# Two-armed mobile robot: a humanoid upper body on a lift column and a wheeled base

**Who needs it and why**
- Our automation team runs pilot benches laid out for people. It needs a robot that drives between them, adjusts to their height and works with two hands.
- The team builds about 20 a year and services them itself.

**Work**
- Each hand carries 5 kg, both at once, with the gripping point at least 600 mm from the shoulder joint.
- A hand can keep its place and angle while the elbow moves clear of an obstacle.
- Arm joints turn at 150°/s or more.
- The hands grip objects up to 80 mm wide.
- Other tools fit the same wrist: ISO 9409-1-50-4-M6 (four M6 on a 50 mm circle, 31.5 mm recess, 6 mm pin hole).
- The upper body rises by at least 350 mm, at 120 mm/s or more with both hands loaded.
- A head camera looks 70° to each side, and 50° up and down.

**Driving and supply**
- Level, smooth indoor floors; at least 1.2 m/s.
- 48 V battery; 3 hours at an average of 350 W.

**Size and mass**
- Base within 900 x 550 mm.
- At most 1,550 mm tall when lowered and 2,000 mm when raised.
- At most 150 kg.

**People nearby**
- Stop category 1 to IEC 60204-1, from a button 0.6 to 1.7 m above the floor and from a radio stop. Restart only after a deliberate reset.
- When power goes, no arm sinks, the upper body stays up and the hands keep their load.
- The lift closes no gap on a finger.
- It doesn't tip on a level floor in any pose with both loads.

**Service**
- A whole arm can be exchanged with hand tools.

**Design reasoning**

**1. What two loaded hands do to the rest**

Each hand holds 49 N. I set the arm at 256 + 210 + 147 mm from shoulder joint to wrist hub, and the pads' centre lies 78.5 mm further: 691 mm in all. With both arms straight ahead, the loads act about 1.0 m in front of the lift guide and the arms' own 210 N (estimated) about 0.6 m. That makes 98 x 1.0 + 210 x 0.6 = 224 N m. The lift carries an estimated 52 kg plus 10 kg of load, or 610 N.

**2. Shoulders on the chest**

Arms seated on the outer faces of the torso frame's side plates, 112 mm apart, would put the shoulder joints 592 mm apart, since each stands 240 mm from its seat. On the chest, turned 30° outward and 30° down, they are 468 mm apart, and both hands share the space in front. An 8 mm bent steel yoke carries both arms. Six M6 screws from behind hold each one.

**3. Seven axes, with the torque at each bend**

With six axes the elbow has no free movement once the hand is fixed, so there are seven, roll and pitch in turn. Upper arm, forearm and hand start beside their pitch joint and sweep back to the centre plane, so the arm can fold.

| Joint | Payload torque, arm level | Reducer's rated torque | Left for the arm itself |
|---|---|---|---|
| J2 | 49 N x 0.691 m = 34 N m | 64 | 30 |
| J4 | 49 x 0.435 = 21 | 34 | 13 |
| J6 | 49 x 0.225 = 11 | 14 | 3 |

I estimate that the arm's own weight just fits in each; this must be tested. J3 and J5 see the same torques as J4 and J6 when the joint after them is bent square and both links lie level.

**4. One joint cartridge in three sizes**

- Planetary gears lose on play: 0.1° at J2 moves the gripping point 1.2 mm. I use 100:1 strain wave reducers with crossed-roller output bearings.
- One size throughout would be simpler, but the largest reducer and motor weigh 0.6 kg more than the smallest. Three of them in the wrist add about 8 N m at J2, which has no such reserve. Sizes 20, 17 and 14 therefore serve two, two and three joints.
- At J2, 64 N m x 3.14 rad/s = 201 W, from a 300 W motor.
- A spring-applied brake of 1.2 N m holds 120 N m through the gear at J1 and J2.
- A tube with a 10 mm bore carries the cores through each joint. J1 to J6 turn at most 178° each way, so loose cores can twist. J7 turns 360° each way and gets a slip ring.
- Casings, shields and hubs are turned from 6061-T6, with the stator bore and front bearing seat cut from one side so that they run true. Rotor shafts are C45, with ground journals.

The links are curved and hollow, which a cutter can't reach from solid, and only 40 of each kind are needed a year. They are sand-cast in A356 with 4 mm walls round one core, then milled at seats and sockets. Radial M4 screws draw each link onto its hub. At J2's 107 N m peak, eight screws share 107 / 0.038 = 2.8 kN, or 0.35 kN each.

**5. A column that is short when down and stiff when up**

- Standing the column on the chassis plate would add 100 mm to the lowered height. It passes through that plate to a foot plate 30 mm above the floor.
- Plain telescopic tubes overlap by only 101 mm when raised. The 224 N m would press their pads with 2.2 kN at each end; at a friction of 0.2 that adds 0.9 kN to a 0.6 kN lift. Instead, two size 15 rails stand on a fixed mast inside the moving stage.
- Four blocks, 116 mm apart in height, each take 224 / (2 x 0.116) = 1.0 kN, against a dynamic load rating of 5.3 kN. The outer tube is only a cover.
- A 16 x 5 mm ball screw runs through a 2:1 gear pair. It needs 610 x 0.005 / (2π x 0.85 x 2) = 0.29 N m from a 1.27 N m servo, whose brake stops the screw from running back.
- Mast and tubes are 6063-T6 extrusions, because their lands and thick corners run the full length. Three dies for 33 m of profile a year is the trade-off.

**6. Keeping the drive wheels on the floor**

Six wheels on a rigid frame can lift a driven one. Each 160 mm drive wheel therefore shares a rocker with a rear caster. Pivot distances of 62 and 161 mm give the wheel 161 / 223 = 72 % of the rocker's load; the caster's 25 mm trail shifts this between 69 and 75 %. Two front casters stand under a toe that runs 185 mm ahead of the deck, below the arms' work. Two motors of 9 N m push with 225 N, enough for 1.6 m/s² at 141 kg loaded if the tyres grip. With both loaded arms stretched forward, I estimate that they grip for only 0.9 m/s². The controller stays at 1 m/s², at which they can then slip, and at 0.3 m/s while a hand reaches beyond the toe or the lift is above its middle. With the arms that far out it must also keep below 0.9 m/s².

**7. Hands and eyes**

- One pinion drives two racks, so the fingers stay centred. 1.2 N m at 9 mm radius gives 67 N per finger. With rubber pads at a friction of 0.6, 2 x 0.6 x 67 = 80 N holds the 49 N load. Friction grips are given at least twice the load, so the servo must give 80 x 2 / 1.2 = 133 N by closing with 2 N m, within its 2.5 N m peak, and the brake be tested at that. A brake keeps the grip.
- The head pans on two bearings of its own, so its servo only turns it. The camera tilts in a drum that keeps the visor's opening shut.

**8. Power across a moving column**

Six spiral cords run in a telescopic duct behind the column; their pitch stretches from 38 to 63 mm over the stroke. The stop relay first has the axes braked, then opens two contactors in series 0.5 s later. The computer stays on.

**Making, at 20 a year**
- Most flat and bent plates: laser-cut, with fits milled or reamed afterwards. Rockers, pivot blocks, guide carriage and column top: milled from plate.
- Hood and end panels: 2 mm DC01, bent and powder-coated.
- Torso and head shells: printed resin, painted; no moulds for 20 sets.
- Back panel: vacuum-formed ABS.
- Gripper body: milled 6061-T6, hard-anodised because the racks slide in it.
- Bought: reducers, motors, brakes, encoders, rails, screw, casters, battery, computer, cameras.

**Assembly**
1. Screw the rails to the mast, run the carriage on, and slide the stage over it.
2. Add foot plate, screw and thrust tube, outer tube and top drive. Run the lift down and tighten the thrust tube's clamp last, so that the spindle lines up its own nut.
3. Build the chassis, join it to the column, and close the base.
4. Build the torso frame, yoke, neck and chest shells.
5. Test each cartridge on the bench and each arm on a stand, then screw the arms on through the open flanks.
6. Fit flanks, neck cover, back panel and head.

For battery service the end panels come off, the hood slides up the column, and the battery draws out to the rear.

**Check against the brief**
- 5 kg at 600 mm: reach met, 691 mm. Load to be tested; J2 to J6 have little reserve.
- Elbow free to move: met, seven axes.
- Joint speed: 180°/s and more by design; to be tested loaded.
- Grip width: met, 90 mm.
- Tool interface: met in its nominal sizes, with four M6 on a 50 mm circle, a 31.5 mm recess and a 6 mm pin hole. Recess and pin hole still need their H7 tolerances; the pin hole is drawn at 6.02 mm and must come down to 6.000 to 6.012 mm.
- Lift stroke: met, 400 mm. Speed: 150 mm/s by design; to be tested.
- Camera: pan met, ±80°. Tilt travel met, ±60°, but the full picture is missed: I expect the face to cut into it beyond about 45°. The visor's hollow round the drum must grow taller until 50° is clear; the opening that the drum shuts stays as it is.
- Driving speed: 1.5 m/s by design; to be tested.
- Running time: 48 V x 30 Ah / 350 W = 4.1 h; to be tested.
- Base: met, about 803 x 466 mm with the front casters swung out.
- Height: met, 1,391 and 1,791 mm.
- Mass: the working estimate is 118 kg, and a sum of the pieces comes nearer 131 kg. Both are within 150; to be weighed.
- Stop: button at 0.87 to 1.27 m, met. Category 1 is missed above 0.5 m/s: at 1 m/s² the robot needs 1.5 s to stop from full speed, but the drives lose power after 0.5 s. The relay's delay must rise to 2 s; the braked arms then stay live as long. Radio stop and reset to be tested.
- Holding without power: arms, lift, wheels and grippers have brakes; to be tested. The head has none.
- Finger gaps: met at the column's rim. Missed behind the column, where the upper duct narrows the gap from 14 to 10 mm as it comes down over the lower one; a filler on the outer tube must keep fingers out. Missed too at the arms, which the lift can lower onto the base or a bench, or raise against a shelf. There are 2 mm round the stage, and at least 48 mm stays open under the duct. A whole hand could still be caught there, or under the torso floor, which stops 89 mm above the column's rim. A two-channel load cell under the thrust tube must stop and reverse the lift once anything below bears part of its weight or anything above holds it down; harmless speeds, with the arms still, must be found by test, and upward the brief asks for 120 mm/s.
- Tipping: to be tested. With the lift up and both loaded arms out to one side, I estimate a margin of only 6° of slope, so this is a robot for level floors. A sideways push of 141 x 9.81 x tan 6° = 145 N at the centre of mass tips it, and less does at the shoulders. Wheels and casters must move outward; the brief leaves 42 mm a side, and the margin gained must be worked out.
- Arm exchange: met with hand tools, but slow. Head, back panel and neck cover come off before a flank does.
- Links need a close fit on their hubs, so hubs and sockets are gauged and paired in three classes. A spare link must match its hub's class.

**It can still tip, pinch and roll on**

The model below has none of these changes. All of them, to tool flange, grip, visor, drive limits, stop, lift, duct and wheel track, hold up its release.

design.py (build123d, millimetres) builds the pieces and their assembly, and ends with product, the parts list, where each made piece names the folder of its shop programs. Its other words: bodies: what moves as one, the first standing still; joins: how the copies of a body hold; joints: a tree, each at 0 in the pose drawn; stops: copies that meet at the end of a range; couples: gears, screws, belts and cables; rolls: how it runs on the floor; cables: drawn only; order: each copy with the way it comes from, and how far; show: about six seconds of the product at work; along: threaded on before the wire is fixed; yearly: how many are made in a year; spec: the ratings, loads, sizes and flows of such a product; drives: what moves each axis; tools: tool points with their payload; tolerances: datums, sizes and fits that matter, by piece. Part 1 of 5:

FILE: design.py
"""Dual-arm humanoid torso on a lift column and a wheeled base. x: the robot's right, y: its front, z: up; the origin lies under the column."""

import math
from bisect import bisect
from collections import defaultdict
from functools import cache
from itertools import accumulate
from typing import NamedTuple

from build123d import *


# Base
BASE_WIDTH, BASE_FRONT, BASE_REAR = 410, 145, -465
DECK, GROUND_CLEARANCE = 300, 30  # heights above the floor
TOE_FRONT, TOE_TOP = 330, 148  # the chassis runs on under the arms' work, and carries the front casters there
SKIN = 2  # hood and end panels; also their inside bend radius
EDGE_BREAK = 0.3  # their cut edges are brushed off so far before they are coated
PANEL_FLANGE, PANEL_SCREW_X, PANEL_SCREW_IN = 32, 150, 20
HOOD_SCREW_Y = (-410, -78, 110, 300)
DECK_SLOT = (106, -4, 108, 22)  # x, y, length, width
TRAY_DEPTH, TRAY_WALL = 20, 4  # a tray closes each slot from below
VENT_AT, VENT_PITCH, VENT_D = (132, 240), 13, 8
PORT_AT, SWITCH_AT = (180, 236), (180, 165)
SONAR_X, SONAR_Y, SONAR_Z, SONAR_D = 22, (-290, 58), 110, 18  # two in each wall
CHASSIS_Z, CHASSIS_T, FOOT_T = 130, 10, 10
CHASSIS_TOP, FOOT_TOP = CHASSIS_Z + CHASSIS_T, GROUND_CLEARANCE + FOOT_T
POST_D, POSTS = 18, [(side * x, y) for side in (-1, 1) for x, y in ((86, -105), (56, 132))]
WHEEL_D, WHEEL_WIDTH, WHEEL_X, WHEEL_Y = 160, 40, 158, -170  # all running gear
ROCKER_X, ROCKER_T, ROCKER_TOP, ROCKER_ARM, ROCKER_TIPS = 125, 20, 26, 161, (176, 92)  # the drive wheel gets 72 % of what a pivot bears
PIVOT_Y, PIVOT_Z, PIVOT_D, BUSH_D, BUSH_FLANGE = -232, 92, 20, 23, 1
BLOCK_T, BLOCK_PITCH = 20, 32
GEAR_MOTOR_D, GEAR_MOTOR_LENGTH, GEAR_MOTOR_PILOT, GEAR_MOTOR_PCD, AXLE_D = 74, 120, 40, 52, 14
CASTER_AT, CASTER_HEIGHT, CASTER_WHEEL, CASTER_TRAIL = (170, 262), 100, 75, 25
CASTER_ARCH = (112, 96)  # in the side walls, where a front caster swings out: length, and height above the floor
BATTERY, BATTERY_Y = (300, 180, 150), -355  # what stands on the chassis
WHEEL_DRIVER, WHEEL_DRIVER_AT = (80, 110, 34), (140, -15)
CONTACTOR, CONTACTORS_AT = (60, 40, 55), ((-55, -236), (-95, -188), (-95, -144))  # the main one, and two in series before the drives
PRECHARGER, PRECHARGER_AT, CHOPPER, CHOPPER_AT = (40, 36, 20), (-5, -144), (80, 60, 40), (-140, 105)
TERMINALS, TERMINALS_AT = (40, 32, 20), (-5, -188)  # where the safety relay's cores part for the drive contactors and the precharge unit
LIDAR_Y, LIDAR, LIDAR_LEAD_HOLE = 296, (44, 30, 42), 12  # on the toe, where it sees 250 degrees
BASE_BOARD_AT, BASE_CABLE_HOLE, TOE_CABLE_HOLE = (-140, -20), (40, -232), (135, 85)
POWER_BOARD, POWER_BOARD_HOLES, BOARD_T, BOARD_STANDOFF = (80, 110), (70, 100), 1.6, 8
POWER_PLUGS = {"in": (-14, -40), "drives": (-20, 12), "on": (30, -32), "A": (30, -8), "B": (30, 12), "C": (30, 32)}

# Column
COLUMN, COLUMN_R, COLUMN_TOP = (140, 240), 25, 545
STAGE, STAGE_R, STAGE_TOP, STAGE_LENGTH = (122, 218), 30, 860, 566
TUBE_WALL, END_WALL, COLUMN_INSIDE_R, STAGE_INSIDE_R = 4, 6, 40, 46  # the thick corners take the end screws
LIFT_RANGE = (-250, 150)
RIM_T, RIM_GAP, BUFFER_T = 3, 2, 4  # the outer tube is a cover only, and its rim never touches the stage
MAST_HALF, MAST_FRONT, MAST_R, MAST_BORE, MAST_TOP = 50, 87, 20, 60, 605  # the guide's mast stands inside the stage, round the lift drive
MAST_SCREWS = [(side * 40, y) for side in (-1, 1) for y in (-18, 71)]
RAIL, RAIL_Z, RAIL_PITCH, RAIL_SCREWS, RAIL_WEB = (15, 12.5, 560), 44, 60, 10, 7  # two profile rails of size 15 on the mast's back: width, height, length
RAIL_X, RAIL_Y, GUIDE_EDGE, GUIDE_FLOAT = 36, -36, 1.5, 0.5  # the right rail and its blocks lie against milled edges; the left ones have play, and are tightened last
RUNNER, RUNNER_HEIGHT, RUNNER_SCREWS, RUNNER_Z = (34, 19.5, 40), 24, 26, (23, 139)  # two short preloaded blocks on each, so far above the stage's lower end
CARRIAGE, CARRIAGE_SCREWS, CARRIAGE_PITCH, SHIM_T = (108, 160, 15), 5, 35, 1.5  # its shims are picked to centre the stage in the rim
TOP_PLATE_T, RISER_T = 15, 12
TORSO_BOLTS, TORSO_DOWELS = (72, 164), ((-53, 20), (53, 20))
DOWEL_SLOT, RISER_DOWEL_HOLE = (8, 6.02), 6.3  # the torso floor has a hole for the left dowel and a slot for the right one; the gear frame between is only a spacer
LEAD, SPINDLE_D, SPINDLE_JOURNAL, SPINDLE_Y = 5, 16, 12, -10  # the lift drive
NUT_D, NUT_PCD, NUT_DEPTH, THRUST_TUBE, THRUST_TUBE_TOP = 28, 38, 32, (50, 26), 505  # DIN 69051 flanged nut
NUT_FLOAT, CLAMP_RING_T, STOP_WASHER = 1.5, 4, (8.4, 21, 4)  # the thrust tube's foot can shift this far before it is clamped
STOP_SLEEVE = (SPINDLE_D - 0.2, STOP_WASHER[1], 16)  # the upper buffer, stretched over the spindle's foot: bore, diameter, length
THRUST_BEARING, HOUSING_PCD, HOUSING_LENGTH = (12, 32, 15.9), 44, 19
LIFT_MODULE, LIFT_TEETH, LIFT_GEAR_WIDTH = 2, (40, 20), 10
LIFT_MOTOR_Y = SPINDLE_Y + LIFT_MODULE * sum(LIFT_TEETH) / 2
LIFT_MOTOR, LIFT_MOTOR_PILOT, LIFT_MOTOR_PCD, LIFT_MOTOR_SHAFT, LIFT_MOTOR_REACH = (60, 165), 50, 70, 14, 30  # 60 mm servo flange, with its 14 x 30 shaft
LIFT_CABLE_AT, LIFT_CABLE_HOLE = (-36, 52), 16
DUCT_Y, LOWER_DUCT, UPPER_DUCT = -155, (42.4, 1.5, 292, 815), (50, 1.5, 646)  # diameter, wall, lower end, upper end
COLLAR_PITCH, DECK_COLLAR, TORSO_COLLAR = 80, (66, 45), (56, 28)  # diameter at the foot, length
DUCT_BUSH = (3, 17)  # its collar, and its length in the upper duct
DUCT_MOUTH = (37, 4, 8)  # a rounded bush in each end of the lower duct: bore, height, length in the duct
COIL_R, COIL_TURNS, COIL_ENDS = 13.5, 16, (235, 1100)  # the spiral cords in the duct; they leave it above the lower duct's highest reach

# Torso: a faceted core, rounded all over. Outlines of the core: half from behind (x, z), whole from the side (y, z) and half from above (x, y)
TORSO_BEHIND = [(0, 1182), (117, 1178), (174, 1000), (168, 952), (108, 924), (0, 910)]
TORSO_SIDE = [(-175, 905), (-175, 1154), (-165, 1174), (-145, 1185), (84, 1185), (160, 1066), (160, 1010), (100, 905)]
TORSO_ABOVE = [(0, -180), (180, -180), (174, 0), (170, 132), (60, 165), (0, 165)]
TORSO_ROUND, SHELL, SEAM = 30, 3.5, 0.6
BACK_RIM, FLANK_SEAM_Y, TOP_SEAM_X, TOP_SEAM_Y = -184, 0, 122, 108
BACK_Y = TORSO_SIDE[0][0] - TORSO_ROUND
GRILLE_X, GRILLE_Z, GRILLE_PITCH, GRILLE_HOLE = 125, 1035, 8, 4.5
BACK_SCREW_Z, BACK_CORNER_Z, BACK_CORNER_R, BACK_TOP_SCREW_UP = (944, 1148), 1146, 8, 18  # the flanks reach round the back panel's upper corners; its top screws stand so far up its slope
FLANK_VENT, FLANK_VENT_Y, FLANK_VENT_Z = (80, 5), -62, (1048, 1066)
TOP_SCREWS = [(side * 90, y) for side in (-1, 1) for y in (-168, 60)]
FLOOR_Z = STAGE_TOP + TOP_PLATE_T + RISER_T  # the frame and all on it
FRAME_T, FRAME_X, FRAME_REAR, ROOF_Z = 8, 52, -183.5, 1160
FLOOR_TOP, ROOF_TOP = FLOOR_Z + FRAME_T, ROOF_Z + FRAME_T
FLOOR_HALF, FLOOR_FRONT, ROOF_HALF, ROOF_FRONT = 100, 116, 122, 75
FRAME_SCREW_Y, REAR_PLATE_T, BACK_STANDOFF = (-165, -60, 45), 3, 15
LOWER_LUG_X, UPPER_LUG_X = 91, 112
LOWER_LUG_Y, UPPER_LUG_Y = {"flank": (-160, -35), "chest": (35, 75)}, {"flank": (-130, -25), "chest": (30,)}
LOOP_X, LOOP_Y, CHEST_CABLE_AT, CHEST_CABLE_D, GROMMET_D = 78, (97, 5, -75), (150, 135), 12, 18
COMPUTER, CONVERTER, BOX_AT = (110, 110, 72), (74, 74, 32), (-75, 1035)
TORSO_BOARD_AT, FAN, FAN_PITCH = (-30, 1020), (60, 15), 50
SAFETY_RELAY, SAFETY_RELAY_Y = (80, 70, 28), -105
BUTTON_Y, BUTTON_DOWN, BUTTON_PANEL = {"Stop button": -55, "Reset button": -110}, 72, 6  # on the right flank, 0.9 to 1.3 m above the floor
YOKE_T, YOKE_R, YOKE_HALF, YOKE_HEIGHT, YOKE_WING = 8, 12, 64, 110, 58
YOKE_AT, SHOULDER_DIP, SHOULDER_SPLAY = (0, 135, 1002), 30, 30

# Neck and head. Rows of the head: z, rear y, front y, half width, fullness; y counts from the pan axis
NECK_Y, NECK_D, NECK_TOP, NECK_FLARE = 18, 144, 1334, 28
HEAD_ROWS = ((1326, -84, 160, 82, 2.3), (1345, -84, 158, 81, 2.3), (1376, -82, 142, 79, 2.3), (1430, -96, 166, 99, 2.4), (1480, -106, 180, 109, 2.4),
             (1520, -108, 182, 112, 2.4), (1570, -96, 168, 103, 2.3), (1610, -60, 130, 76, 2.2), (1634, -12, 84, 38, 2), (1641, 26, 46, 8, 2))
EAR_Y, EAR_Z, EAR_D, EAR_SEAT_X, EAR_CROWN = 24, 1519, 130, 92, 20
MAGNET, MAGNET_PCD, GLUE_GAP = (4, 2), 123, 0.1  # the ear discs pull off to bare the shells' screws
VISOR, VISOR_Z, VISOR_T = (176, 250), 1498, 3  # the face and the inside of the head
VISOR_LEDGE, LEDGE_T, VISOR_APEX = 3, 1.5, (20, 1415)  # the ledge's width, seen from the front, and its thickness; y and z of the point that the visor's rim leans toward
EYE_SOCKET, EYE_FLOOR_Y, EYE_WALL, EYE_LIP_R = (128, 201, 48), 130, 4, 0.8  # the visor's hollow round the camera's drum: width, height, corner radius
DRUM_R, DRUM_HALF, DRUM_T, DRUM_OPEN, DRUM_GAP, DRUM_SCREWS = 63, 47.5, 2, 50, 1, (56, 35)  # it is open this many degrees each way at the back
POST_TOP, NECK_POST_D, NECK_POST_PCD, PAN_BEARING = 1328, 50, 41, (20, 32, 7)
PAN_FLANGE, PAN_SCREWS = (50, 1338), (24, 28)
BRACKET_X, BRACKET_T, BRACKET_WIDTH, SHELL_POST_Y = 50, 3, 84, 30
TILT_Y, CRADLE_REACH, CRADLE_HALF, TILT_PIN, HEAD_CAMERA = 105, 35, 23, 8, (90, 25, 25)  # the camera's own glass lies open in the drum at every tilt
SERVO, SERVO_AXIS, SERVO_SCREWS, HORN_D, HORN_PINS = (51.1, 21.4, 34), 14, (42, 14), 18, 12
HORN_HOLE, HORN_SLOT = 3.1, 4  # in the cradle one of the horn's pins stands in a slot that points at the other
HEAD_CABLE_AT = (0, -35)
HEAD_DRIVE = (0.6, 2, 300)  # a head servo: the N m that it bears for long, its stall torque, and its degrees a second; at work the controller keeps it slower


class Size(NamedTuple):
    """One size of arm joint. Its z axis points at the next link, and z = 0 is the seat in the housing."""

    d: int  # reducer flange
    reducer: int  # height of the reducer
    stator: int  # length of the stator
    air_gap: int  # bore of the stator
    offset: int  # of a pitch joint's gap from the arm's centre plane
    screws: int
    back: int  # rear face of a pitch joint's barrel
    rated: int  # N m: what the reducer bears on average, and at a start or stop
    peak: int
    brake: int = 8  # its length
    hub_screw: int = 4
    spread: tuple = (0,)  # of the radial screws about each of their five places
    r = property(lambda s: s.d / 2 + 2.5)  # housing
    seat = property(lambda s: s.d - 14)  # motor casing and output hub
    spigot = property(lambda s: s.d - 22)  # stator and circular spline
    pcd = property(lambda s: s.d - 6)
    hub_pcd = property(lambda s: s.d - 36)
    lead_r = property(lambda s: max(LEAD_R, s.air_gap / 2 + 4))  # the motor's leads leave clear of the rotor
    rise = property(lambda s: s.reducer + 4)  # where the next link begins
    shield_z = property(lambda s: STATOR_Z - s.stator - 1)
    bearing_z = property(lambda s: s.brake_z + WAVE_SPRING_T)  # of the floating bearing
    brake_z = property(lambda s: s.shield_z - SHIELD_T)
    spacer_z = property(lambda s: s.brake_z - s.brake)
    board_z = property(lambda s: s.spacer_z - SPACER_T)


# Arm joints
SIZES = {20: Size(90, 22, 20, 42, 50, 12, 42, 64, 107, 13, 5, (-12, 12)), 17: Size(80, 20, 16, 35, 45, 6, 40, 34, 57), 14: Size(70, 17, 13, 29, 41, 6, 39, 14, 36)}
RATIO, FIT, PRESS, BEARING_PRESS, TUBE_PRESS = 100, 0.04, 0.02, 0.01, 0.03
CASING_FLANGE, REDUCER_FLANGE, SEAL_Z, BEARING_Z, STATOR_Z = 3, 10, -3.5, -7.5, -13.5
ROTOR_BEARING, SEAL, INNER_SEAL, WAVE_SPRING_T = (17, 26, 5), (17, 23, 3), (15, 21, 3), 0.8
BEARING_BOND = 0.02  # play for retaining compound round the front bearing, which takes the wave generator's thrust both ways
DIAMOND_SHANK, DIAMOND_HEAD = (3, 5), (5, 1, 2.2)  # the dowel beside each pilot: its shank's diameter and length; its head's length, land and width across the points
SHAFT_END_D, SHAFT_FLAT, SHAFT_BODY_D, SHAFT_BORE, CABLE_TUBE, TUBE_END_D = 16, 7.6, 19.5, 13, (12, 10), 11.6
SHIELD_T, BRAKE_D, SPACER_T, BRAKE_PCD, RING_SEAT = 7.5, 48, 6, 42, 2.9
BRAKE_PILOT = (30, 1.2)  # the end shield's spigot: diameter, height
ENCODER_READER, ENCODER_GAP = (16, 33, 1.6), 0.5  # inductive, with a coil set for each ring: it has no magnet, and is blind to the fields of motor and brake
SLIP_RING, SLIP_RING_STUB = (CABLE_TUBE[1] - 0.05, 26), (6, 5, 3)  # in the last joint's tube: its case's diameter and length; its stub's diameter, width over the flats and length
LEAD_R, LEAD_HOLE, MOTOR_LEAD_AT, BRAKE_LEAD_AT = 21, 5, 180, 230
DRIVE_BOARD, BUS_PLUG_R, BUS_PLUG_HIGH = (49, 14), 17.5, 2
DRIVE_PAD_R, DRIVE_PAD_AT, DRIVE_PAD_HOLE = {"in": 21.9, "out": 17.6}, {"+48V": 54, "GND": 36}, 2.15
HUB_T, HUB_PILOT_LENGTH, OUTPUT_FLANGE_T, RADIAL_Z = 10.5, 5, 9, 6
HUB_PLAY, HUB_GRADE, SOCKET_GRADE = 0.01, "js7", "JS7"  # gauged and paired in three classes to a push fit, so that the radial screws draw the link tight onto its hub
RADIAL_ANGLES = (0, 68, 144, 216, 292)  # uneven, so that a link goes on its hub one way only

# Arm links. x runs along the link, y along the pitch joint. Rows: x, y from, y to, half thickness, fullness
PEDESTAL_LENGTH, PEDESTAL_D, PEDESTAL_FLOOR, PEDESTAL_PCD, PEDESTAL_PILOT = 106, 86, 12, 56, 32  # to hold the first joint
PEDESTAL_SIDE = ((PEDESTAL_D / 2, 0), (PEDESTAL_D / 2, PEDESTAL_LENGTH - 40), (SIZES[20].r, PEDESTAL_LENGTH - 14), (SIZES[20].r, PEDESTAL_LENGTH))
SHOULDER_LENGTH, UPPER_ARM_LENGTH, FOREARM_LENGTH, HAND_LENGTH = 240, 256, 210, 147
CAST_WALL, SEAT_RING, CUP_HEIGHT, CAP_HEIGHT, CAP_SCREW_IN = 4, 10.5, 29, 12, 5.5
BLEND = {"Shoulder": 12, "Elbow": 12, "Wrist": 4}
FACE_OVER = 1.5  # a crank's face is cut this far beyond the barrel that it turns on
KNUCKLES = {  # size of the joint it stands on, size of the joint it holds, rows
    "Shoulder": (20, 20, ((-108, -47.5, 47.5, 47.5, 2), (-99, -47.5, 47.5, 47.5, 2), (-83, -45, 45, 39, 2), (-63, -41, 43, 35, 2.1), (-38, -38, 42, 36, 2.4), (0, -37, 42, 42, 2.6))),
    "Elbow": (17, 17, ((-95, -42.5, 42.5, 42.5, 2), (-89, -42.5, 42.5, 42.5, 2), (-80, -42, 42, 37.5, 2), (-69, -41, 41, 34, 2), (-55, -39, 40, 32, 2.1), (-32, -36, 38, 32, 2.4), (0, -35, 38, 36, 2.6))),
    "Wrist": (14, 14, ((-51, -37.5, 37.5, 37.5, 2), (-40, -37.5, 37.5, 37.5, 2), (-22, -35, 36, 33, 2.1), (0, -33, 35, 33, 2.2)))}
CRANKS = {
    "Upper arm": (20, 17, ((0, 52, 76, 40, 3), (38, 51, 75, 37, 3), (56, 37, 72, 32, 2.5), (69, 3, 67, 29, 2.1), (77, -24, 62, 31, 2.2), (86, -38, 56, 35.5, 2.2), (104, -42, 48, 41, 2), (125, -42.5, 42.5, 42.5, 2), (137, -42.5, 42.5, 42.5, 2))),
    "Forearm": (17, 14, ((0, 47, 71, 35, 3), (36, 46, 70, 31, 3), (54, 34, 67, 26, 2.5), (68, 4, 62, 23, 2.1), (77, -24, 56, 27.5, 2.4), (87, -35, 48, 30, 2.6), (106, -37, 43, 36, 2.1), (126, -37.5, 37.5, 37.5, 2), (138, -37.5, 37.5, 37.5, 2))),
    "Hand": (14, 14, ((0, 43, 67, 31, 3), (30, 42, 66, 27, 3), (45, 32, 64, 21, 2.4), (56, 9, 60, 18, 2), (65, -18, 55, 23, 2), (75, -34, 49, 32, 2.1), (93, -37, 42, 37, 2), (114, -37.5, 37.5, 37.5, 2), (126, -37.5, 37.5, 37.5, 2)))}
JOINT_SIZES, JOINT_RANGES, JOINT_SPEEDS = (20, 20, 17, 17, 14, 14, 14), (178, 130, 178, 135, 178, 128, 360), (180, 180, 225, 225, 225, 225, 225)
JOINT_STEPS = (SHOULDER_LENGTH, 0, UPPER_ARM_LENGTH, 0, FOREARM_LENGTH, 0, HAND_LENGTH)
POSE = {"left": (-122, -85, 70, 129, -82, 104, 25), "right": (-30, -100, 59, 66, -87, 110, 129)}
FINGERS_OPEN = 38

# Gripper: z runs along the tool from the wrist's hub, x is the fingers' way
FLANGE_FACE, FLANGE_D, FLANGE_PCD, FLANGE_RECESS, FLANGE_STEP = HUB_T + 8, 63, 50, 31.5, 3  # ISO 9409-1-50-4-M6
MOUNT_FLOOR, MOUNT_BORE, CAMERA_LEAD_AT = 5, 64.5, 247.5
GRIPPER_CUP, GRIPPER_BODY, GRIPPER_SCREWS, COVER_T = 33, (80, 75, 22), (40, 57), 3
GRIPPER_SERVO, GRIPPER_BRAKE, GRIPPER_POCKET, GRIPPER_SERVO_PITCH, PINION_HEX = (42, 18), (28, 7), 9, 30, 6
PINION_SOCKET = 6.1  # across the flats of the pinion's bore, within the limits of an ISO 4762 socket for a 6 mm hexagon
GRIPPER_SOCKET, GRIPPER_SOCKET_AT = (5, 7, 3.6), (3, -5)  # keyed, on the servo's back
RACK_MODULE, PINION_TEETH, RACK_SPAN, RACK_BACK, RACK_T, CHANNEL = 1, 18, (-53, 16), 23, 8.8, 9
LUG, LUG_Y, STOP_PIN_AT, FINGER_TRAVEL = (8, 7, 20), 16, (-30, 17), 45
FINGER_T, FINGER_LENGTH, PAD = 6, 30, (20, 20, 2)
HAND_CAMERA, CAMERA_TILT, CAMERA_RANGE = (42, 42, 23), 55, 85  # it looks between the fingers at their tips from beyond its least range of 70
CAMERA_AT, SIGHT_NOTCH = -90, (26, 7.5)  # its place about the tool's axis, and the notch in the cover that it looks through


# ---------------------------------------------------------------- features that many pieces share
X, Y, Z = Vector(1, 0, 0), Vector(0, 1, 0), Vector(0, 0, 1)
CUT = Mode.SUBTRACT
PITCH = {2.5: 0.45, 3: 0.5, 4: 0.7, 5: 0.8, 6: 1, 8: 1.25, 12: 1.75}
CLEARANCE = {2.5: 2.9, 3: 3.4, 4: 4.5, 5: 5.5, 6: 6.6, 8: 9, 12: 13}
TAP_DRILL = {2.5: 2.05, 3: 2.5, 4: 3.3, 5: 4.2, 6: 5, 8: 6.8, 12: 10.2}
SUNK_BY = 0.3  # a countersunk head lies this far under its face


class Drilling(NamedTuple):
    at: Vector
    along: Vector
    d: float
    depth: float  # of the full diameter
    tap: float = 0
    thread: float = 0
    sink: float = 0
    ream: bool = False


def drilled(spots, along, d, depth, ream=False):
    return [Drilling(Vector(at), along, d, depth, ream=ream) for at in spots]


def cleared(spots, along, m, depth):
    return drilled(spots, along, CLEARANCE[m], depth + 1)


def sunk(spots, along, m, depth):
    """Countersunk for ISO 10642."""
    return [Drilling(Vector(at), along, CLEARANCE[m], depth + 1, sink=2.24 * m + 2 * SUNK_BY) for at in spots]


def tapped(spots, along, m, thread, through=False):
    thread += 2 * PITCH[m] * through
    return [Drilling(Vector(at), along, TAP_DRILL[m], thread + 2 * PITCH[m], m, thread) for at in spots]


def pinned(spots, along, d, depth, tight=False):
    """Reamed for an ISO 2338 dowel, which is pressed into the tight hole."""
    return drilled(spots, along, d - PRESS if tight else d + PRESS, depth, True)


def polar(r, angle, z=0):
    return Vector(r * math.cos(math.radians(angle)), r * math.sin(math.radians(angle)), z)


def ring(pcd, count, z=0, first=0):
    return [polar(pcd / 2, first + 360 * k / count, z) for k in range(count)]


def corners(a, b, z=0, centre=(0, 0)):
    return [Vector(centre[0] + i * a / 2, centre[1] + j * b / 2, z) for i in (-1, 1) for j in (-1, 1)]


def radial(kind, r, angles, z, *sizes):
    return [hole for angle in angles for hole in kind([polar(r, angle, z)], -polar(1, angle), *sizes)]


def carried(place, holes):
    """The holes, as seen from the frame in which their own lies at place."""
    plane = Plane(place)
    return [h._replace(at=plane.from_local_coords(h.at), along=plane.from_local_coords(h.along) - plane.origin) for h in holes]


def drill(holes):
    tools = []
    for h in holes:
        mouth = [(h.tap / 2, 1), (h.tap / 2, -h.thread), (h.d / 2, -h.thread)] if h.tap else [(h.sink / 2, 1), (h.sink / 2, 0), (h.d / 2, (h.d - h.sink) / 2)] if h.sink else [(h.d / 2, 1)]
        outline = [(0, 1), *mouth, (h.d / 2, -h.depth), (0, -h.depth - 0.3 * h.d)]
        tool = Solid.revolve(Face(Wire.make_polygon([(r, 0, z) for r, z in outline])), 360, Axis.Z)
        tools.append(tool.moved(Plane(h.at, z_dir=-h.along).location))
    add(tools, mode=CUT)


def rod(d, z0, z1, mode=Mode.ADD, at=((0, 0),)):
    with Locations(*[(*tuple(spot)[:2], (z0 + z1) / 2) for spot in at]):
        Cylinder(d / 2, abs(z1 - z0), mode=mode)


def block(x0, x1, y0, y1, z0, z1, mode=Mode.ADD):
    with Locations(((x0 + x1) / 2, (y0 + y1) / 2, (z0 + z1) / 2)):
        Box(abs(x1 - x0), abs(y1 - y0), abs(z1 - z0), mode=mode)


def chamfered(*points):
    """A closed outline of (r, z); a third number chamfers that corner."""
    out = []
    for k, (r, z, *size) in enumerate(points):
        for near in (points[k - 1], points[(k + 1) % len(points)]) if size else ():
            share = size[0] / math.dist((r, z), near[:2])
            out.append((r + (near[0] - r) * share, z + (near[1] - z) * share))
        out += [] if size else [(r, z)]
    return out


def sleeve(inside, outside, z0, z1, edge=0.3):
    return chamfered((inside / 2, z0, edge), (outside / 2, z0, edge), (outside / 2, z1, edge), (inside / 2, z1, edge))


def revolved(profile, mode=Mode.ADD, at=Location()):
    with BuildSketch(Plane(at * Plane.XZ.location)) as half:
        Polygon(*profile, align=None)
    revolve(half.sketch, axis=Plane(at).location.z_axis, mode=mode)


def rounded_polygon(*points, mode=Mode.ADD):
    """In a sketch: a polygon whose corners (x, y, radius) are rounded."""
    with BuildSketch() as shape:
        Polygon(*[p[:2] for p in points], align=None)
        for x, y, radius in (p for p in points if len(p) > 2):
            fillet(shape.vertices().sort_by_distance((x, y))[0], radius)
    add(shape.sketch if shape.sketch.face().normal_at().Z > 0 else -shape.sketch.face(), mode=mode)


def mirrored(half):
    return [*half, *[(-p[0], *p[1:]) for p in reversed(half) if p[0]]]


class Strip(NamedTuple):
    """Bent sheet: the corners of its middle line in x and z; the bends run along y."""

    path: list
    t: float
    r: float


def bent(strip, y0, y1):
    with BuildSketch(Plane.XZ.offset(-y1)) as edge:
        with BuildLine():
            FilletPolyline(*strip.path, radius=strip.r + strip.t / 2)
            offset(amount=strip.t / 2, side=Side.BOTH, kind=Kind.INTERSECTION)
        make_face()
        for end, before in ((strip.path[0], strip.path[1]), (strip.path[-1], strip.path[-2])):
            with Locations(Location(end, math.degrees(math.atan2(end[1] - before[1], end[0] - before[0])))):
                Rectangle(strip.t, 1.2 * strip.t, align=(Align.MIN, Align.CENTER), mode=CUT)
    extrude(edge.sketch, y1 - y0, dir=-Y)


def break_edges(sheet, t):
    """Chamfers both sides of a sheet's outline and openings. Small holes stay sharp, for the clinch nuts."""
    skins = [face for face in sheet.faces() if face.area > t * sum(edge.length for edge in face.edges()) / 2]
    edges = [edge for face in skins for edge in face.edges()]
    chamfer([edge for edge in edges if edges.count(edge) == 1 and not (edge.is_closed and round(2 * edge.radius, 1) <= max(CLINCH_HOLE.values()))], EDGE_BREAK)


def gear_teeth(module, teeth, backlash):
    """In a sketch: a 20 degree involute wheel with a tooth on +x."""
    pitch, pressure = module * teeth / 2, math.radians(20)
    base, tip, root = pitch * math.cos(pressure), pitch + module, pitch - 1.25 * module
    involute = lambda r: math.tan(a := math.acos(min(base / r, 1))) - a
    half = lambda r: math.degrees((math.pi * module / 2 - backlash) / (2 * pitch) + involute(pitch) - involute(r))
    start = max(base, root + 0.3 * module)
    radii = [start + (tip - start) * f for f in (0, 0.15, 0.5, 1)]
    foot = half(start) + math.degrees(0.15 * module / root)
    with BuildLine() as outline:
        for middle in (360 * k / teeth for k in range(teeth)):
            for side in (-1, 1):
                Line(polar(root, middle + side * foot), polar(start, middle + side * half(start)))
                Spline(*[polar(r, middle + side * half(r)) for r in radii])
            ThreePointArc(polar(tip, middle - half(tip)), polar(tip, middle), polar(tip, middle + half(tip)))
            ThreePointArc(polar(root, middle + foot), polar(root, middle + 180 / teeth), polar(root, middle + 360 / teeth - foot))
    make_face(outline.edges())


def section(x, y0, y1, half, n):
    """The outline across x: n = 2 is an ellipse, 3 is full."""
    edges, turns = [], [k * math.pi / 400 for k in range(401)]
    for side in (1, -1):
        fine = [Vector(x, (y0 + y1 + (y1 - y0) * math.copysign(abs(math.cos(t)) ** (2 / n), math.cos(t))) / 2, side * half * abs(math.sin(t)) ** (2 / n) * (0 < k < 400)) for k, t in enumerate(turns)]
        run = [0, *accumulate((b - a).length for a, b in zip(fine, fine[1:]))]
        spots = [(bisect(run, s := run[-1] * k / 12) - 1, s) for k in range(1, 12)]
        points = [fine[0], *(fine[i] + (fine[i + 1] - fine[i]) * ((s - run[i]) / (run[i + 1] - run[i])) for i, s in spots), fine[-1]]
        edges.append(Edge.make_spline(points, [Z * (way * side * run[-1] / 12) for way in (1, -1)], parameters=list(range(13)), scale=False))
    return Wire(edges)


def even(rows, count):
    """Rows at even steps, on curves that pass through the given ones and never overshoot them."""
    steps = [math.hypot(b[0] - a[0], max(abs(v - u) for u, v in zip(a[1:4], b[1:4]))) for a, b in zip(rows, rows[1:])]
    rates = [[(v - u) / h for u, v in zip(a, b)] for a, b, h in zip(rows, rows[1:], steps)]
    slopes = [rates[0], *([2 * p * q / (p + q) if p * q > 0 else 0 for p, q in zip(a, b)] for a, b in zip(rates, rates[1:])), rates[-1]]
    out = []
    for i in range(count):
        s, k = i * sum(steps) / (count - 1), 0
        while k < len(steps) - 1 and s > steps[k]:
            s, k = s - steps[k], k + 1
        t, h = s / steps[k], steps[k]
        out.append([(1 + 2 * t) * (1 - t) ** 2 * a + t * (1 - t) ** 2 * h * p + t * t * (3 - 2 * t) * b + t * t * (t - 1) * h * q for a, b, p, q in zip(rows[k], rows[k + 1], slopes[k], slopes[k + 1])])
    return out


@cache
def lofted(rows, wall=0, count=24):
    """A smooth body along x through the rows; with a wall, the room inside it."""
    rows = even(rows, count)
    near = [(rows[max(k - 1, 0)], rows[min(k + 1, count - 1)]) for k in range(count)]
    inset = lambda k, i: wall * math.hypot(1, (near[k][1][i] - near[k][0][i]) / (near[k][1][0] - near[k][0][0]))
    neck = lambda k: (inset(k, 1) - wall) / 4 * min(1, max(0, (rows[k][1] + 10) / 20))  # a crank's leaning neck needs more at its flanks
    return Solid.make_loft([section(x, y0 + inset(k, 1), y1 - inset(k, 2), half - inset(k, 3) - neck(k), n) for k, (x, y0, y1, half, n) in enumerate(rows)])


def frame(origin, z, x):
    return Plane(origin, x_dir=x, z_dir=z).location


# ---------------------------------------------------------------- base
BASE_INSIDE = BASE_WIDTH / 2 - SKIN
ROCKER_SWING = [math.degrees(math.asin((CHASSIS_Z - PIVOT_Z) / math.hypot(tip, ROCKER_TOP)) - math.atan2(ROCKER_TOP, tip)) for tip in ROCKER_TIPS]
BLOCK_X = ROCKER_X - BUSH_FLANGE - 0.1 - BLOCK_T / 2
AXLE_AT = (WHEEL_Y - PIVOT_Y, WHEEL_D / 2 - PIVOT_Z)
SPINDLE = Pos(Y=SPINDLE_Y)
EAR_IN = 7  # screws of a bought box lie this far beyond its ends


def ear_spots(size, z=0, centre=(0, 0)):
    return corners(size[0] + 2 * EAR_IN, size[1] - 20, z, centre)


BASE_BOXES = [("Wheel driver", WHEEL_DRIVER, WHEEL_DRIVER_AT), *[("Contactor", CONTACTOR, at) for at in CONTACTORS_AT], ("Precharge unit", PRECHARGER, PRECHARGER_AT),
              ("Terminal block", TERMINALS, TERMINALS_AT), ("Brake chopper", CHOPPER, CHOPPER_AT)]


def chassis_holes():
    t, edge_z = CHASSIS_T, CHASSIS_T / 2
    return (cleared([(x, y, t) for x, y in POSTS], -Z, 8, t),
            sunk([(side * CASTER_AT[0], CASTER_AT[1], t) for side in (-1, 1)], -Z, 12, t),
            sunk(corners(2 * BLOCK_X, BLOCK_PITCH, t, (0, PIVOT_Y)), -Z, 8, t),
            tapped(ear_spots(BATTERY, t, (0, BATTERY_Y)), -Z, 6, t, True),
            tapped([spot for _, size, at in BASE_BOXES for spot in ear_spots(size, t, at)], -Z, 4, t, True),
            tapped(corners(*POWER_BOARD_HOLES, t, BASE_BOARD_AT), -Z, 3, t, True),
            [h for side in (-1, 1) for h in tapped([(side * BASE_INSIDE, y, edge_z) for y in HOOD_SCREW_Y], -side * X, 5, 10)],
            [h for y, way in ((TOE_FRONT - SKIN, -Y), (BASE_REAR + SKIN, Y)) for h in tapped([(side * PANEL_SCREW_X, y, edge_z) for side in (-1, 1)], way, 5, 10)])


def chassis_outline():
    with BuildSketch() as plan:
        with Locations((0, (TOE_FRONT + BASE_REAR) / 2)):
            RectangleRounded(2 * BASE_INSIDE, TOE_FRONT - BASE_REAR - 2 * SKIN, 5)
        RectangleRounded(COLUMN[0] + 2, COLUMN[1] + 2, COLUMN_R + 1, mode=CUT)
        with Locations((-BASE_INSIDE, WHEEL_Y), (BASE_INSIDE, WHEEL_Y)):
            RectangleRounded(2 * (BASE_INSIDE - WHEEL_X + 4), WHEEL_D - 10, 6, mode=CUT)
        with Locations(BASE_CABLE_HOLE):
            SlotOverall(70, 44, mode=CUT)
        with Locations((0, LIDAR_Y - 6), TOE_CABLE_HOLE):
            SlotOverall(36, 18, rotation=90, mode=CUT)
        with Locations(*[(side * BASE_INSIDE, y) for side in (-1, 1) for y in SONAR_Y]):  # the hood's sonars and their leads pass here
            RectangleRounded(70, SONAR_D + 4, 5, mode=CUT)
    return plan.sketch


def plate(outline, t, holes=()):
    with BuildPart() as part:
        extrude(outline, t)
        if holes:
            drill(holes)
    return part.part


def make_chassis_plate():
    return plate(chassis_outline(), CHASSIS_T, sum(chassis_holes(), []))


def corner_screws(size, radius, z):
    return corners(size[0] - 2 * radius + math.sqrt(2) * (radius - 6), size[1] - 2 * radius + math.sqrt(2) * (radius - 6), z)


def foot_holes():
    return (sunk([(x, y, 0) for x, y in POSTS], Z, 8, FOOT_T), sunk(corner_screws(COLUMN, COLUMN_R, 0), Z, 6, FOOT_T), sunk([(x, y, 0) for x, y in MAST_SCREWS], Z, 6, FOOT_T),
            carried(SPINDLE, drilled(ring(NUT_PCD, 4, 0, 45), Z, 5 + 2 * NUT_FLOAT, FOOT_T + 1)))


def foot_outline():
    with BuildSketch() as plan:
        rounded_polygon(*mirrored([(100, -122, 10), (100, -85, 10), (71, -55, 10), (71, BASE_FRONT - SKIN - 1, 10)]))
    return plan.sketch


def make_foot_plate():
    return plate(foot_outline(), FOOT_T, sum(foot_holes(), []))


def turned(profile, holes=()):
    with BuildPart() as part:
        revolved(profile)
        if holes:
            drill(holes)
    return part.part


def bar(d, length):
    return chamfered((0, 0), (d / 2, 0, 0.5), (d / 2, length, 0.5), (0, length))


def end_holes(length, m, thread):
    return tapped([(0, 0, length)], -Z, m, thread) + tapped([(0, 0, 0)], Z, m, thread)


POST_LENGTH, SPACER_LENGTH, CROSS_SHAFT_LENGTH = CHASSIS_Z - FOOT_TOP, CHASSIS_Z - CASTER_HEIGHT, 2 * (ROCKER_X + ROCKER_T + BUSH_FLANGE + 0.1)
FOOT_POST = bar(POST_D, POST_LENGTH), end_holes(POST_LENGTH, 8, 18)
CASTER_SPACER = bar(38, SPACER_LENGTH), tapped([(0, 0, SPACER_LENGTH)], -Z, 12, SPACER_LENGTH, True)
CROSS_SHAFT = bar(PIVOT_D - FIT, CROSS_SHAFT_LENGTH), end_holes(CROSS_SHAFT_LENGTH, 8, 18)


def make_foot_post():
    return turned(*FOOT_POST)


def make_caster_spacer():
    return turned(*CASTER_SPACER)


def make_cross_shaft():
    return turned(*CROSS_SHAFT)


def pivot_block_outline():
    top = CHASSIS_Z - PIVOT_Z
    with BuildSketch() as side:
        rounded_polygon(*mirrored([(18, -20, 8), (25, 15, 8), (25, top)]))
    return side.sketch


def pivot_block_holes():
    return tapped([(side * BLOCK_PITCH / 2, CHASSIS_Z - PIVOT_Z, BLOCK_T / 2) for side in (-1, 1)], -Y, 8, 18) + tapped([(0, -20, BLOCK_T / 2)], Y, 6, 10, True)


def bored(d, z0, z1, at=(0, 0)):
    """A through bore with a lead-in at each end."""
    revolved([(0, z0), (d / 2 + 0.4, z0), (d / 2, z0 + 0.4), (d / 2, z1 - 0.4), (d / 2 + 0.4, z1), (0, z1)], CUT, Pos(*at))


def make_pivot_block():
    with BuildPart() as part:
        extrude(pivot_block_outline(), BLOCK_T)
        bored(PIVOT_D, 0, BLOCK_T)
        drill(pivot_block_holes())
    return part.part


def rocker_outline():
    """The two ends of its top edge are its stops against the chassis."""
    seat, (u, v), (rear, front) = CASTER_HEIGHT - PIVOT_Z, AXLE_AT, ROCKER_TIPS
    with BuildSketch() as side:
        rounded_polygon((-rear, ROCKER_TOP), (-rear - 8, ROCKER_TOP - 8), (-rear - 8, seat), (58 - ROCKER_ARM, seat, 12), (-25, -24, 20), (u - 20, v - 38, 40),
                        (u + 38, v - 38, 30), (u + 38, v + 14, 20), (front, ROCKER_TOP))
    return side.sketch


def rocker_holes():
    return (cleared([spot + Vector(*AXLE_AT) for spot in ring(GEAR_MOTOR_PCD, 4, ROCKER_T, 45)], -Z, 5, ROCKER_T),
            tapped([(-ROCKER_ARM, CASTER_HEIGHT - PIVOT_Z, ROCKER_T / 2)], Y, 12, ROCKER_TOP + PIVOT_Z - CASTER_HEIGHT, True))


def make_rocker():
    with BuildPart() as part:
        extrude(rocker_outline(), ROCKER_T)
        bored(BUSH_D, 0, ROCKER_T)
        bored(GEAR_MOTOR_PILOT + FIT, 0, ROCKER_T, AXLE_AT)
        drill(sum(rocker_holes(), []))
    return part.part


HOOD = Strip(mirrored([(BASE_INSIDE + SKIN / 2, GROUND_CLEARANCE), (BASE_INSIDE + SKIN / 2, DECK - SKIN / 2)])[::-1], SKIN, SKIN)
CLINCH_HOLE = {3: 4.2, 4: 5.4, 5: 6.4}


def hood_holes():
    return (cleared([(side * PANEL_SCREW_X, y, DECK) for side in (-1, 1) for y in (BASE_FRONT - PANEL_SCREW_IN, BASE_REAR + PANEL_SCREW_IN)], -Z, 5, SKIN),
            [h for side in (-1, 1) for h in cleared([(side * BASE_WIDTH / 2, y, CHASSIS_Z + CHASSIS_T / 2) for y in HOOD_SCREW_Y], -side * X, 5, SKIN)])


def make_hood():
    with BuildPart() as part:
        bent(HOOD, BASE_REAR, BASE_FRONT)
        with BuildSketch(Plane.YZ.offset(BASE_INSIDE), Plane.YZ.offset(-BASE_WIDTH / 2)):
            rear, front = (CASTER_AT[1] + side * CASTER_ARCH[0] / 2 for side in (-1, 1))
            rounded_polygon((BASE_FRONT, GROUND_CLEARANCE), (rear, GROUND_CLEARANCE, 2 * SKIN), (rear, CASTER_ARCH[1], 20), (front, CASTER_ARCH[1], 20), (front, GROUND_CLEARANCE, 2 * SKIN),
                            (TOE_FRONT, GROUND_CLEARANCE, 2 * SKIN), (TOE_FRONT, TOE_TOP, 2 * SKIN), (BASE_FRONT, TOE_TOP))
        extrude(amount=SKIN)
        with BuildSketch(Plane.XY.offset(DECK)):
            RectangleRounded(COLUMN[0] + 2, COLUMN[1] + 2, COLUMN_R + 1)
            with Locations((-DECK_SLOT[0], DECK_SLOT[1]), DECK_SLOT[:2]):
                SlotOverall(*DECK_SLOT[2:], rotation=90)
            with Locations((0, DUCT_Y)):
                Circle(LOWER_DUCT[0] / 2 + 0.5)
                with GridLocations(COLLAR_PITCH, 0, 2, 1):
                    Circle(CLINCH_HOLE[4] / 2)
        extrude(amount=-SKIN, mode=CUT)
        drill(sum(hood_holes(), []) + [h for side in (-1, 1) for h in drilled([(side * BASE_WIDTH / 2, y, SONAR_Z) for y in SONAR_Y], -side * X, SONAR_D + 0.3, SKIN + 1)])
        break_edges(part.part, SKIN)
    return part.part


def make_deck_tray():
    with BuildPart() as part:
        for wall, depth, mode in ((TRAY_WALL, TRAY_DEPTH + SKIN, Mode.ADD), (0, TRAY_DEPTH, CUT)):
            with BuildSketch():
                SlotOverall(DECK_SLOT[2] + 2 * wall, DECK_SLOT[3] + 2 * wall, rotation=90)
            extrude(amount=-depth, mode=mode)
    return part.part


# An end panel's x points into the base, from the face of its upper part
PANEL_HEAD, TOE = [(SKIN / 2, DECK - 1.5 * SKIN), (PANEL_FLANGE, DECK - 1.5 * SKIN)], TOE_FRONT - BASE_FRONT
REAR_PANEL = Strip([(SKIN / 2, GROUND_CLEARANCE), *PANEL_HEAD], SKIN, SKIN)
FRONT_PANEL = Strip([(SKIN / 2 - TOE, GROUND_CLEARANCE), (SKIN / 2 - TOE, TOE_TOP - SKIN / 2), (SKIN / 2, TOE_TOP - SKIN / 2), *PANEL_HEAD], SKIN, SKIN)
PORT_PANEL, PORT_PITCH = (22, 84), 100


def panel_holes(foot):
    """foot: how far the panel's lower part stands out."""
    return cleared([(-foot, side * PANEL_SCREW_X, CHASSIS_Z + CHASSIS_T / 2) for side in (-1, 1)], X, 5, SKIN)


def end_panel(strip, foot):
    with BuildPart() as part:
        bent(strip, -BASE_INSIDE + 0.3, BASE_INSIDE - 0.3)
        for side in (-1, 1):  # clears the hood's bends
            block(0, PANEL_FLANGE, side * (BASE_INSIDE - SKIN), side * BASE_INSIDE, DECK - 4 * SKIN, DECK, CUT)
        rod(CLINCH_HOLE[5], DECK - 2 * SKIN, DECK, CUT, [(PANEL_SCREW_IN, side * PANEL_SCREW_X) for side in (-1, 1)])
        drill(panel_holes(foot) + drilled([(-foot, side * SONAR_X, SONAR_Z) for side in (-1, 1)], X, SONAR_D + 0.3, SKIN + 1))
    return part.part


LIDAR_FRAME = Pos(BASE_FRONT - LIDAR_Y, 0, TOE_TOP) * Rot(Z=90)  # on the front panel


def make_front_panel():
    with BuildPart() as part:
        add(end_panel(FRONT_PANEL, TOE))
        drill(carried(LIDAR_FRAME, drilled(ear_spots(LIDAR), -Z, CLINCH_HOLE[3], SKIN + 1) + drilled([(0, 0, 0)], -Z, LIDAR_LEAD_HOLE, SKIN + 1)))
        block(BASE_FRONT - COLUMN[1] / 2 - 2, PANEL_FLANGE, -COLUMN[0] / 2 - 3, COLUMN[0] / 2 + 3, DECK - 2 * SKIN, DECK, CUT)
        break_edges(part.part, SKIN)
    return part.part


def make_rear_panel():
    with BuildSketch(Plane.YZ) as openings:
        with Locations((-VENT_AT[0], VENT_AT[1])):
            with GridLocations(VENT_PITCH, VENT_PITCH, 4, 7):
                Circle(VENT_D / 2)
        with Locations((-PORT_AT[0], PORT_AT[1])):
            RectangleRounded(PORT_PANEL[0] + 0.4, PORT_PANEL[1] + 0.4, 2)
            with GridLocations(0, PORT_PITCH, 1, 2):
                Circle(CLINCH_HOLE[4] / 2)
        with Locations((-SWITCH_AT[0], SWITCH_AT[1])):
            Rectangle(19.2, 12.9)
    with BuildPart() as part:
        add(end_panel(REAR_PANEL, 0))
        extrude(openings.sketch, SKIN, both=True, mode=CUT)
        break_edges(part.part, SKIN)
    return part.part


# ---------------------------------------------------------------- column
STAGE_BOTTOM = STAGE_TOP - STAGE_LENGTH
GUIDE = frame((0, RAIL_Y, 0), -Y, X)  # on the rails' seats: z points at the carriage, y is the height
CARRIAGE_FRAME = GUIDE * Pos(0, STAGE_BOTTOM + sum(RUNNER_Z) / 2, RUNNER_HEIGHT)
RUNNERS = corners(2 * RAIL_X, RUNNER_Z[1] - RUNNER_Z[0], -RUNNER_HEIGHT)  # on the carriage


def tube_section(size, outside_r, inside_r):
    with BuildSketch() as profile:
        RectangleRounded(*size, outside_r)
        RectangleRounded(size[0] - 2 * TUBE_WALL, size[1] - 2 * END_WALL, inside_r, mode=CUT)
    return profile.sketch


def outer_section():
    return tube_section(COLUMN, COLUMN_R, COLUMN_INSIDE_R)


def stage_section():
    """Two lands in its rear half take the carriage's edges, so that the arms' moment goes into the side walls in their own plane."""
    side, end, land, start = STAGE[0] / 2 - TUBE_WALL, STAGE[1] / 2 - END_WALL, CARRIAGE[0] / 2 + SHIM_T, RAIL_Y - RUNNER_HEIGHT
    with BuildSketch() as profile:
        RectangleRounded(*STAGE, STAGE_R)
        rounded_polygon(*mirrored([(STAGE[0] / 2 - STAGE_R, -end, 10), (land, start - CARRIAGE[2] - 5, 6), (land, start + 4, 4), (side, start + 10, 4), (side, end, STAGE_INSIDE_R)]), mode=CUT)
    return profile.sketch


def outer_tube_holes():
    return tapped(corner_screws(COLUMN, COLUMN_R, FOOT_TOP), Z, 6, 20) + tapped(corner_screws(COLUMN, COLUMN_R, COLUMN_TOP), -Z, 3, 9)


def make_outer_tube():
    with BuildPart() as part:
        extrude(Pos(Z=FOOT_TOP) * outer_section(), COLUMN_TOP - FOOT_TOP)
        drill(outer_tube_holes())
    return part.part

def mast_section():
    """As extruded. The rails stand on its thick rear corners, and its back wall bulges round the thrust tube."""
    back, side, front, motor = RAIL_Y - GUIDE_EDGE, MAST_HALF - TUBE_WALL, MAST_FRONT - TUBE_WALL, LIFT_MOTOR[0] / 2 + 3
    boss = MAST_SCREWS[1][1] - 7
    with BuildSketch() as profile:
        rounded_polygon(*mirrored([(MAST_HALF, back, 1), (MAST_HALF, MAST_FRONT, MAST_R)]))
        with Locations((0, SPINDLE_Y)):
            Circle(MAST_BORE / 2 + END_WALL)
            Circle(MAST_BORE / 2, mode=CUT)
        rounded_polygon(*mirrored([(side, SPINDLE_Y, 10), (side, boss, 6), (motor, boss, 3), (motor, front, 5)]), mode=CUT)
        fillet([v for v in profile.vertices() if abs(v.X) <= MAST_BORE / 2 + 0.01 and v.Y < 0], 4)
    return profile.sketch


def seat_edge(side, width):
    """Where the milled seat of a rail, or of its blocks, begins."""
    return side * (RAIL_X - width / 2 - GUIDE_FLOAT * (side < 0))


def rail_spots(z, x=0):
    return [Vector(x, RAIL_Z + RAIL[2] / 2 + RAIL_PITCH * (k - (RAIL_SCREWS - 1) / 2), z) for k in range(RAIL_SCREWS)]


def mast_holes():
    return carried(GUIDE, tapped(rail_spots(0, -RAIL_X) + rail_spots(0, RAIL_X), -Z, 4, 10.5)), tapped([(x, y, FOOT_TOP) for x, y in MAST_SCREWS], Z, 6, 20)


def make_guide_mast():
    with BuildPart() as part:
        extrude(Pos(Z=FOOT_TOP) * mast_section(), MAST_TOP - FOOT_TOP)
        for side in (-1, 1):
            block(seat_edge(side, RAIL[0]), side * MAST_HALF, RAIL_Y - GUIDE_EDGE, RAIL_Y, FOOT_TOP, MAST_TOP, CUT)
        drill(sum(mast_holes(), []))
    return part.part


def carriage_spots(x):
    return [Vector(x, CARRIAGE_PITCH * (k - (CARRIAGE_SCREWS - 1) / 2), CARRIAGE[2] / 2) for k in range(CARRIAGE_SCREWS)]


def carriage_holes():
    return (cleared([(spot.X + side * RUNNER_SCREWS / 2, spot.Y, CARRIAGE[2]) for spot in RUNNERS for side in (-1, 1)], -Z, 4, CARRIAGE[2]),
            [h for side in (-1, 1) for h in tapped(carriage_spots(side * CARRIAGE[0] / 2), -side * X, 6, 16)])


def carriage_outline():
    with BuildSketch() as face:
        RectangleRounded(*CARRIAGE[:2], 2)
    return face.sketch


def make_guide_carriage():
    """All four blocks lie on one milled face of it."""
    with BuildPart() as part:
        extrude(carriage_outline(), CARRIAGE[2])
        block(seat_edge(-1, RUNNER[0]), seat_edge(1, RUNNER[0]), -CARRIAGE[1] / 2, CARRIAGE[1] / 2, -GUIDE_EDGE, 0)
        drill(sum(carriage_holes(), []))
    return part.part


def inner_tube_holes():
    return (tapped(corner_screws(STAGE, STAGE_R, STAGE_TOP), -Z, 6, 20),
            *(carried(CARRIAGE_FRAME, sunk(carriage_spots(side * STAGE[0] / 2), -side * X, 6, END_WALL)) for side in (-1, 1)))


def make_inner_tube():
    with BuildPart() as part:
        extrude(Pos(Z=STAGE_BOTTOM) * stage_section(), STAGE_LENGTH)
        drill(sum(inner_tube_holes(), []))
    return part.part


def shim_outline():
    with BuildSketch() as face:
        RectangleRounded(CARRIAGE[2], CARRIAGE[1], 2)
        with Locations(*[(0, spot.Y) for spot in carriage_spots(0)]):
            Circle(CLEARANCE[6] / 2, mode=CUT)
    return face.sketch


def make_guide_shim():
    return plate(shim_outline(), SHIM_T)


def rim_outline():
    with BuildSketch() as rim:
        RectangleRounded(*COLUMN, COLUMN_R)
        RectangleRounded(STAGE[0] + 2 * RIM_GAP, STAGE[1] + 2 * RIM_GAP, STAGE_R + RIM_GAP, mode=CUT)
    return rim.sketch


def rim_holes():
    return sunk(corner_screws(COLUMN, COLUMN_R, RIM_T), -Z, 3, RIM_T)


def make_column_rim():
    return plate(rim_outline(), RIM_T, rim_holes())


def buffer_outline():
    with BuildSketch() as plan:
        RectangleRounded(44, 14, 3)
    return plan.sketch


def make_buffer():
    return plate(buffer_outline(), BUFFER_T)


NUT_SEAT, NUT_SEAT_Z = (NUT_D + FIT) / 2, THRUST_TUBE_TOP - NUT_DEPTH - 1
FACED_TUBE = (chamfered((THRUST_TUBE[1] / 2, FOOT_TOP, 0.5), (THRUST_TUBE[0] / 2, FOOT_TOP, 0.5), (THRUST_TUBE[0] / 2, THRUST_TUBE_TOP, 0.5), (NUT_SEAT, THRUST_TUBE_TOP, 0.5),
                        (NUT_SEAT, NUT_SEAT_Z), (THRUST_TUBE[1] / 2, NUT_SEAT_Z)),
              tapped(ring(NUT_PCD, 4, FOOT_TOP, 45), Z, 5, 13) + tapped(ring(NUT_PCD, 4, THRUST_TUBE_TOP, 45), -Z, 5, 13))


def make_thrust_tube():
    """Both ends are faced square to the bore that pilots the nut."""
    return turned(*FACED_TUBE)


def clamp_ring_outline():
    with BuildSketch() as face:
        Circle(NUT_PCD / 2 + 10)
        Circle(NUT_PCD / 2 - 10, mode=CUT)
    return face.sketch


def clamp_ring_holes():
    return sunk(ring(NUT_PCD, 4, CLAMP_RING_T, 45), -Z, 5, CLAMP_RING_T)


def make_clamp_ring():
    return plate(clamp_ring_outline(), CLAMP_RING_T, clamp_ring_holes())


def top_plate_outline():
    with BuildSketch() as plan:
        RectangleRounded(*STAGE, COLUMN_R)
    return plan.sketch


TOP_PLATE_BORES = [((0, SPINDLE_Y), 26), ((0, LIFT_MOTOR_Y), LIFT_MOTOR_PILOT + FIT), (LIFT_CABLE_AT, LIFT_CABLE_HOLE)]


def top_plate_holes():
    t = TOP_PLATE_T
    return (sunk(corner_screws(STAGE, STAGE_R, t), -Z, 6, t), carried(SPINDLE, sunk(ring(HOUSING_PCD, 4, t, 45), -Z, 5, t)),
            sunk([spot + LIFT_MOTOR_Y * Y for spot in ring(LIFT_MOTOR_PCD, 4, t, 45)], -Z, 5, t), tapped(corners(*TORSO_BOLTS, t), -Z, 8, t, True),
            pinned([(x, y, t) for x, y in TORSO_DOWELS], -Z, 6, t + 1, True))


def make_column_top():
    with BuildPart() as part:
        extrude(top_plate_outline(), TOP_PLATE_T)
        for at, d in TOP_PLATE_BORES:
            bored(d, 0, TOP_PLATE_T, at)
        drill(sum(top_plate_holes(), []))
    return part.part


def gear_frame_outline():
    with BuildSketch() as plan:
        add(top_plate_outline())
        RectangleRounded(90, 152, 24, mode=CUT)
    return plan.sketch


def gear_frame_holes():
    return cleared(corners(*TORSO_BOLTS, RISER_T), -Z, 8, RISER_T) + drilled([(x, y, RISER_T) for x, y in TORSO_DOWELS], -Z, RISER_DOWEL_HOLE, RISER_T + 1)


def make_gear_frame():
    return plate(gear_frame_outline(), RISER_T, gear_frame_holes())


THRUST_SEAT = (THRUST_BEARING[1] - BEARING_PRESS) / 2
BEARING_HOUSING = (chamfered((13, -HOUSING_LENGTH, 0.4), (28, -HOUSING_LENGTH, 0.5), (28, 0, 0.5), (THRUST_SEAT, 0, 0.5), (THRUST_SEAT, -THRUST_BEARING[2]), (13, -THRUST_BEARING[2])),
                   tapped(ring(HOUSING_PCD, 4, 0, 45), -Z, 5, 13))


def make_bearing_housing():
    return turned(*BEARING_HOUSING)


GEAR_BACKLASH, GEAR_HUB = 0.12, TOP_PLATE_T + 1
SPINDLE_KEY, MOTOR_KEY = (4, 7.8), (5, 9.3)  # DIN 6885 keyways: width, and depth from the axis
LIFT_TIPS = [LIFT_MODULE * (teeth + 2) / 2 for teeth in LIFT_TEETH]
SPINDLE_GEAR = chamfered(((SPINDLE_JOURNAL + FIT) / 2, -GEAR_HUB, 0.3), (9.5, -GEAR_HUB, 0.3), (9.5, 0), (LIFT_TIPS[0], 0), (LIFT_TIPS[0], LIFT_GEAR_WIDTH), ((SPINDLE_JOURNAL + FIT) / 2, LIFT_GEAR_WIDTH, 0.3))
PINION_HUB = (26, 12)  # diameter, length; a set screw in it holds the pinion at its height
MOTOR_PINION = chamfered(((LIFT_MOTOR_SHAFT + FIT) / 2, -PINION_HUB[1], 0.3), (PINION_HUB[0] / 2, -PINION_HUB[1], 0.3), (PINION_HUB[0] / 2, 0), (LIFT_TIPS[1], 0), (LIFT_TIPS[1], LIFT_GEAR_WIDTH),
                         ((LIFT_MOTOR_SHAFT + FIT) / 2, LIFT_GEAR_WIDTH, 0.3))


def pinion_holes():
    return radial(tapped, PINION_HUB[0] / 2, (90,), -PINION_HUB[1] / 2, 5, (PINION_HUB[0] - LIFT_MOTOR_SHAFT) / 2 + 0.5, True)


def keyed_gear(blank, teeth, key, holes=()):
    with BuildPart() as part:
        with BuildSketch():
            gear_teeth(LIFT_MODULE, teeth, GEAR_BACKLASH)
        extrude(amount=LIFT_GEAR_WIDTH)
        rod(2 * key[1] + 8, -GEAR_HUB, 0)
        revolved([(r + 1 if r > 20 else r, z) for r, z in blank], Mode.INTERSECT)
        block(0, key[1], -key[0] / 2, key[0] / 2, -GEAR_HUB, LIFT_GEAR_WIDTH, CUT)
        if holes:
            drill(holes)
    return part.part


def make_spindle_gear():
    return keyed_gear(SPINDLE_GEAR, LIFT_TEETH[0], SPINDLE_KEY)


def make_motor_pinion():
    return keyed_gear(MOTOR_PINION, LIFT_TEETH[1], MOTOR_KEY, pinion_holes())


def pipe(d, wall, z0, z1):
    with BuildPart() as part:
        rod(d, z0, z1)
        rod(d - 2 * wall, z0, z1, CUT)
    return part.part


def make_lower_duct():
    return pipe(*LOWER_DUCT)


def make_upper_duct():
    return pipe(*UPPER_DUCT, FLOOR_Z)


def make_duct_bush():
    """Keeps the two ducts apart, and guides the lower one."""
    bore, seat = LOWER_DUCT[0] / 2 + 0.4, UPPER_DUCT[0] / 2 - UPPER_DUCT[1] - GLUE_GAP
    return turned(chamfered((bore, -DUCT_BUSH[0], 1), (UPPER_DUCT[0] / 2, -DUCT_BUSH[0]), (UPPER_DUCT[0] / 2, 0), (seat, 0), (seat, DUCT_BUSH[1], 0.4), (bore, DUCT_BUSH[1], 0.4)))
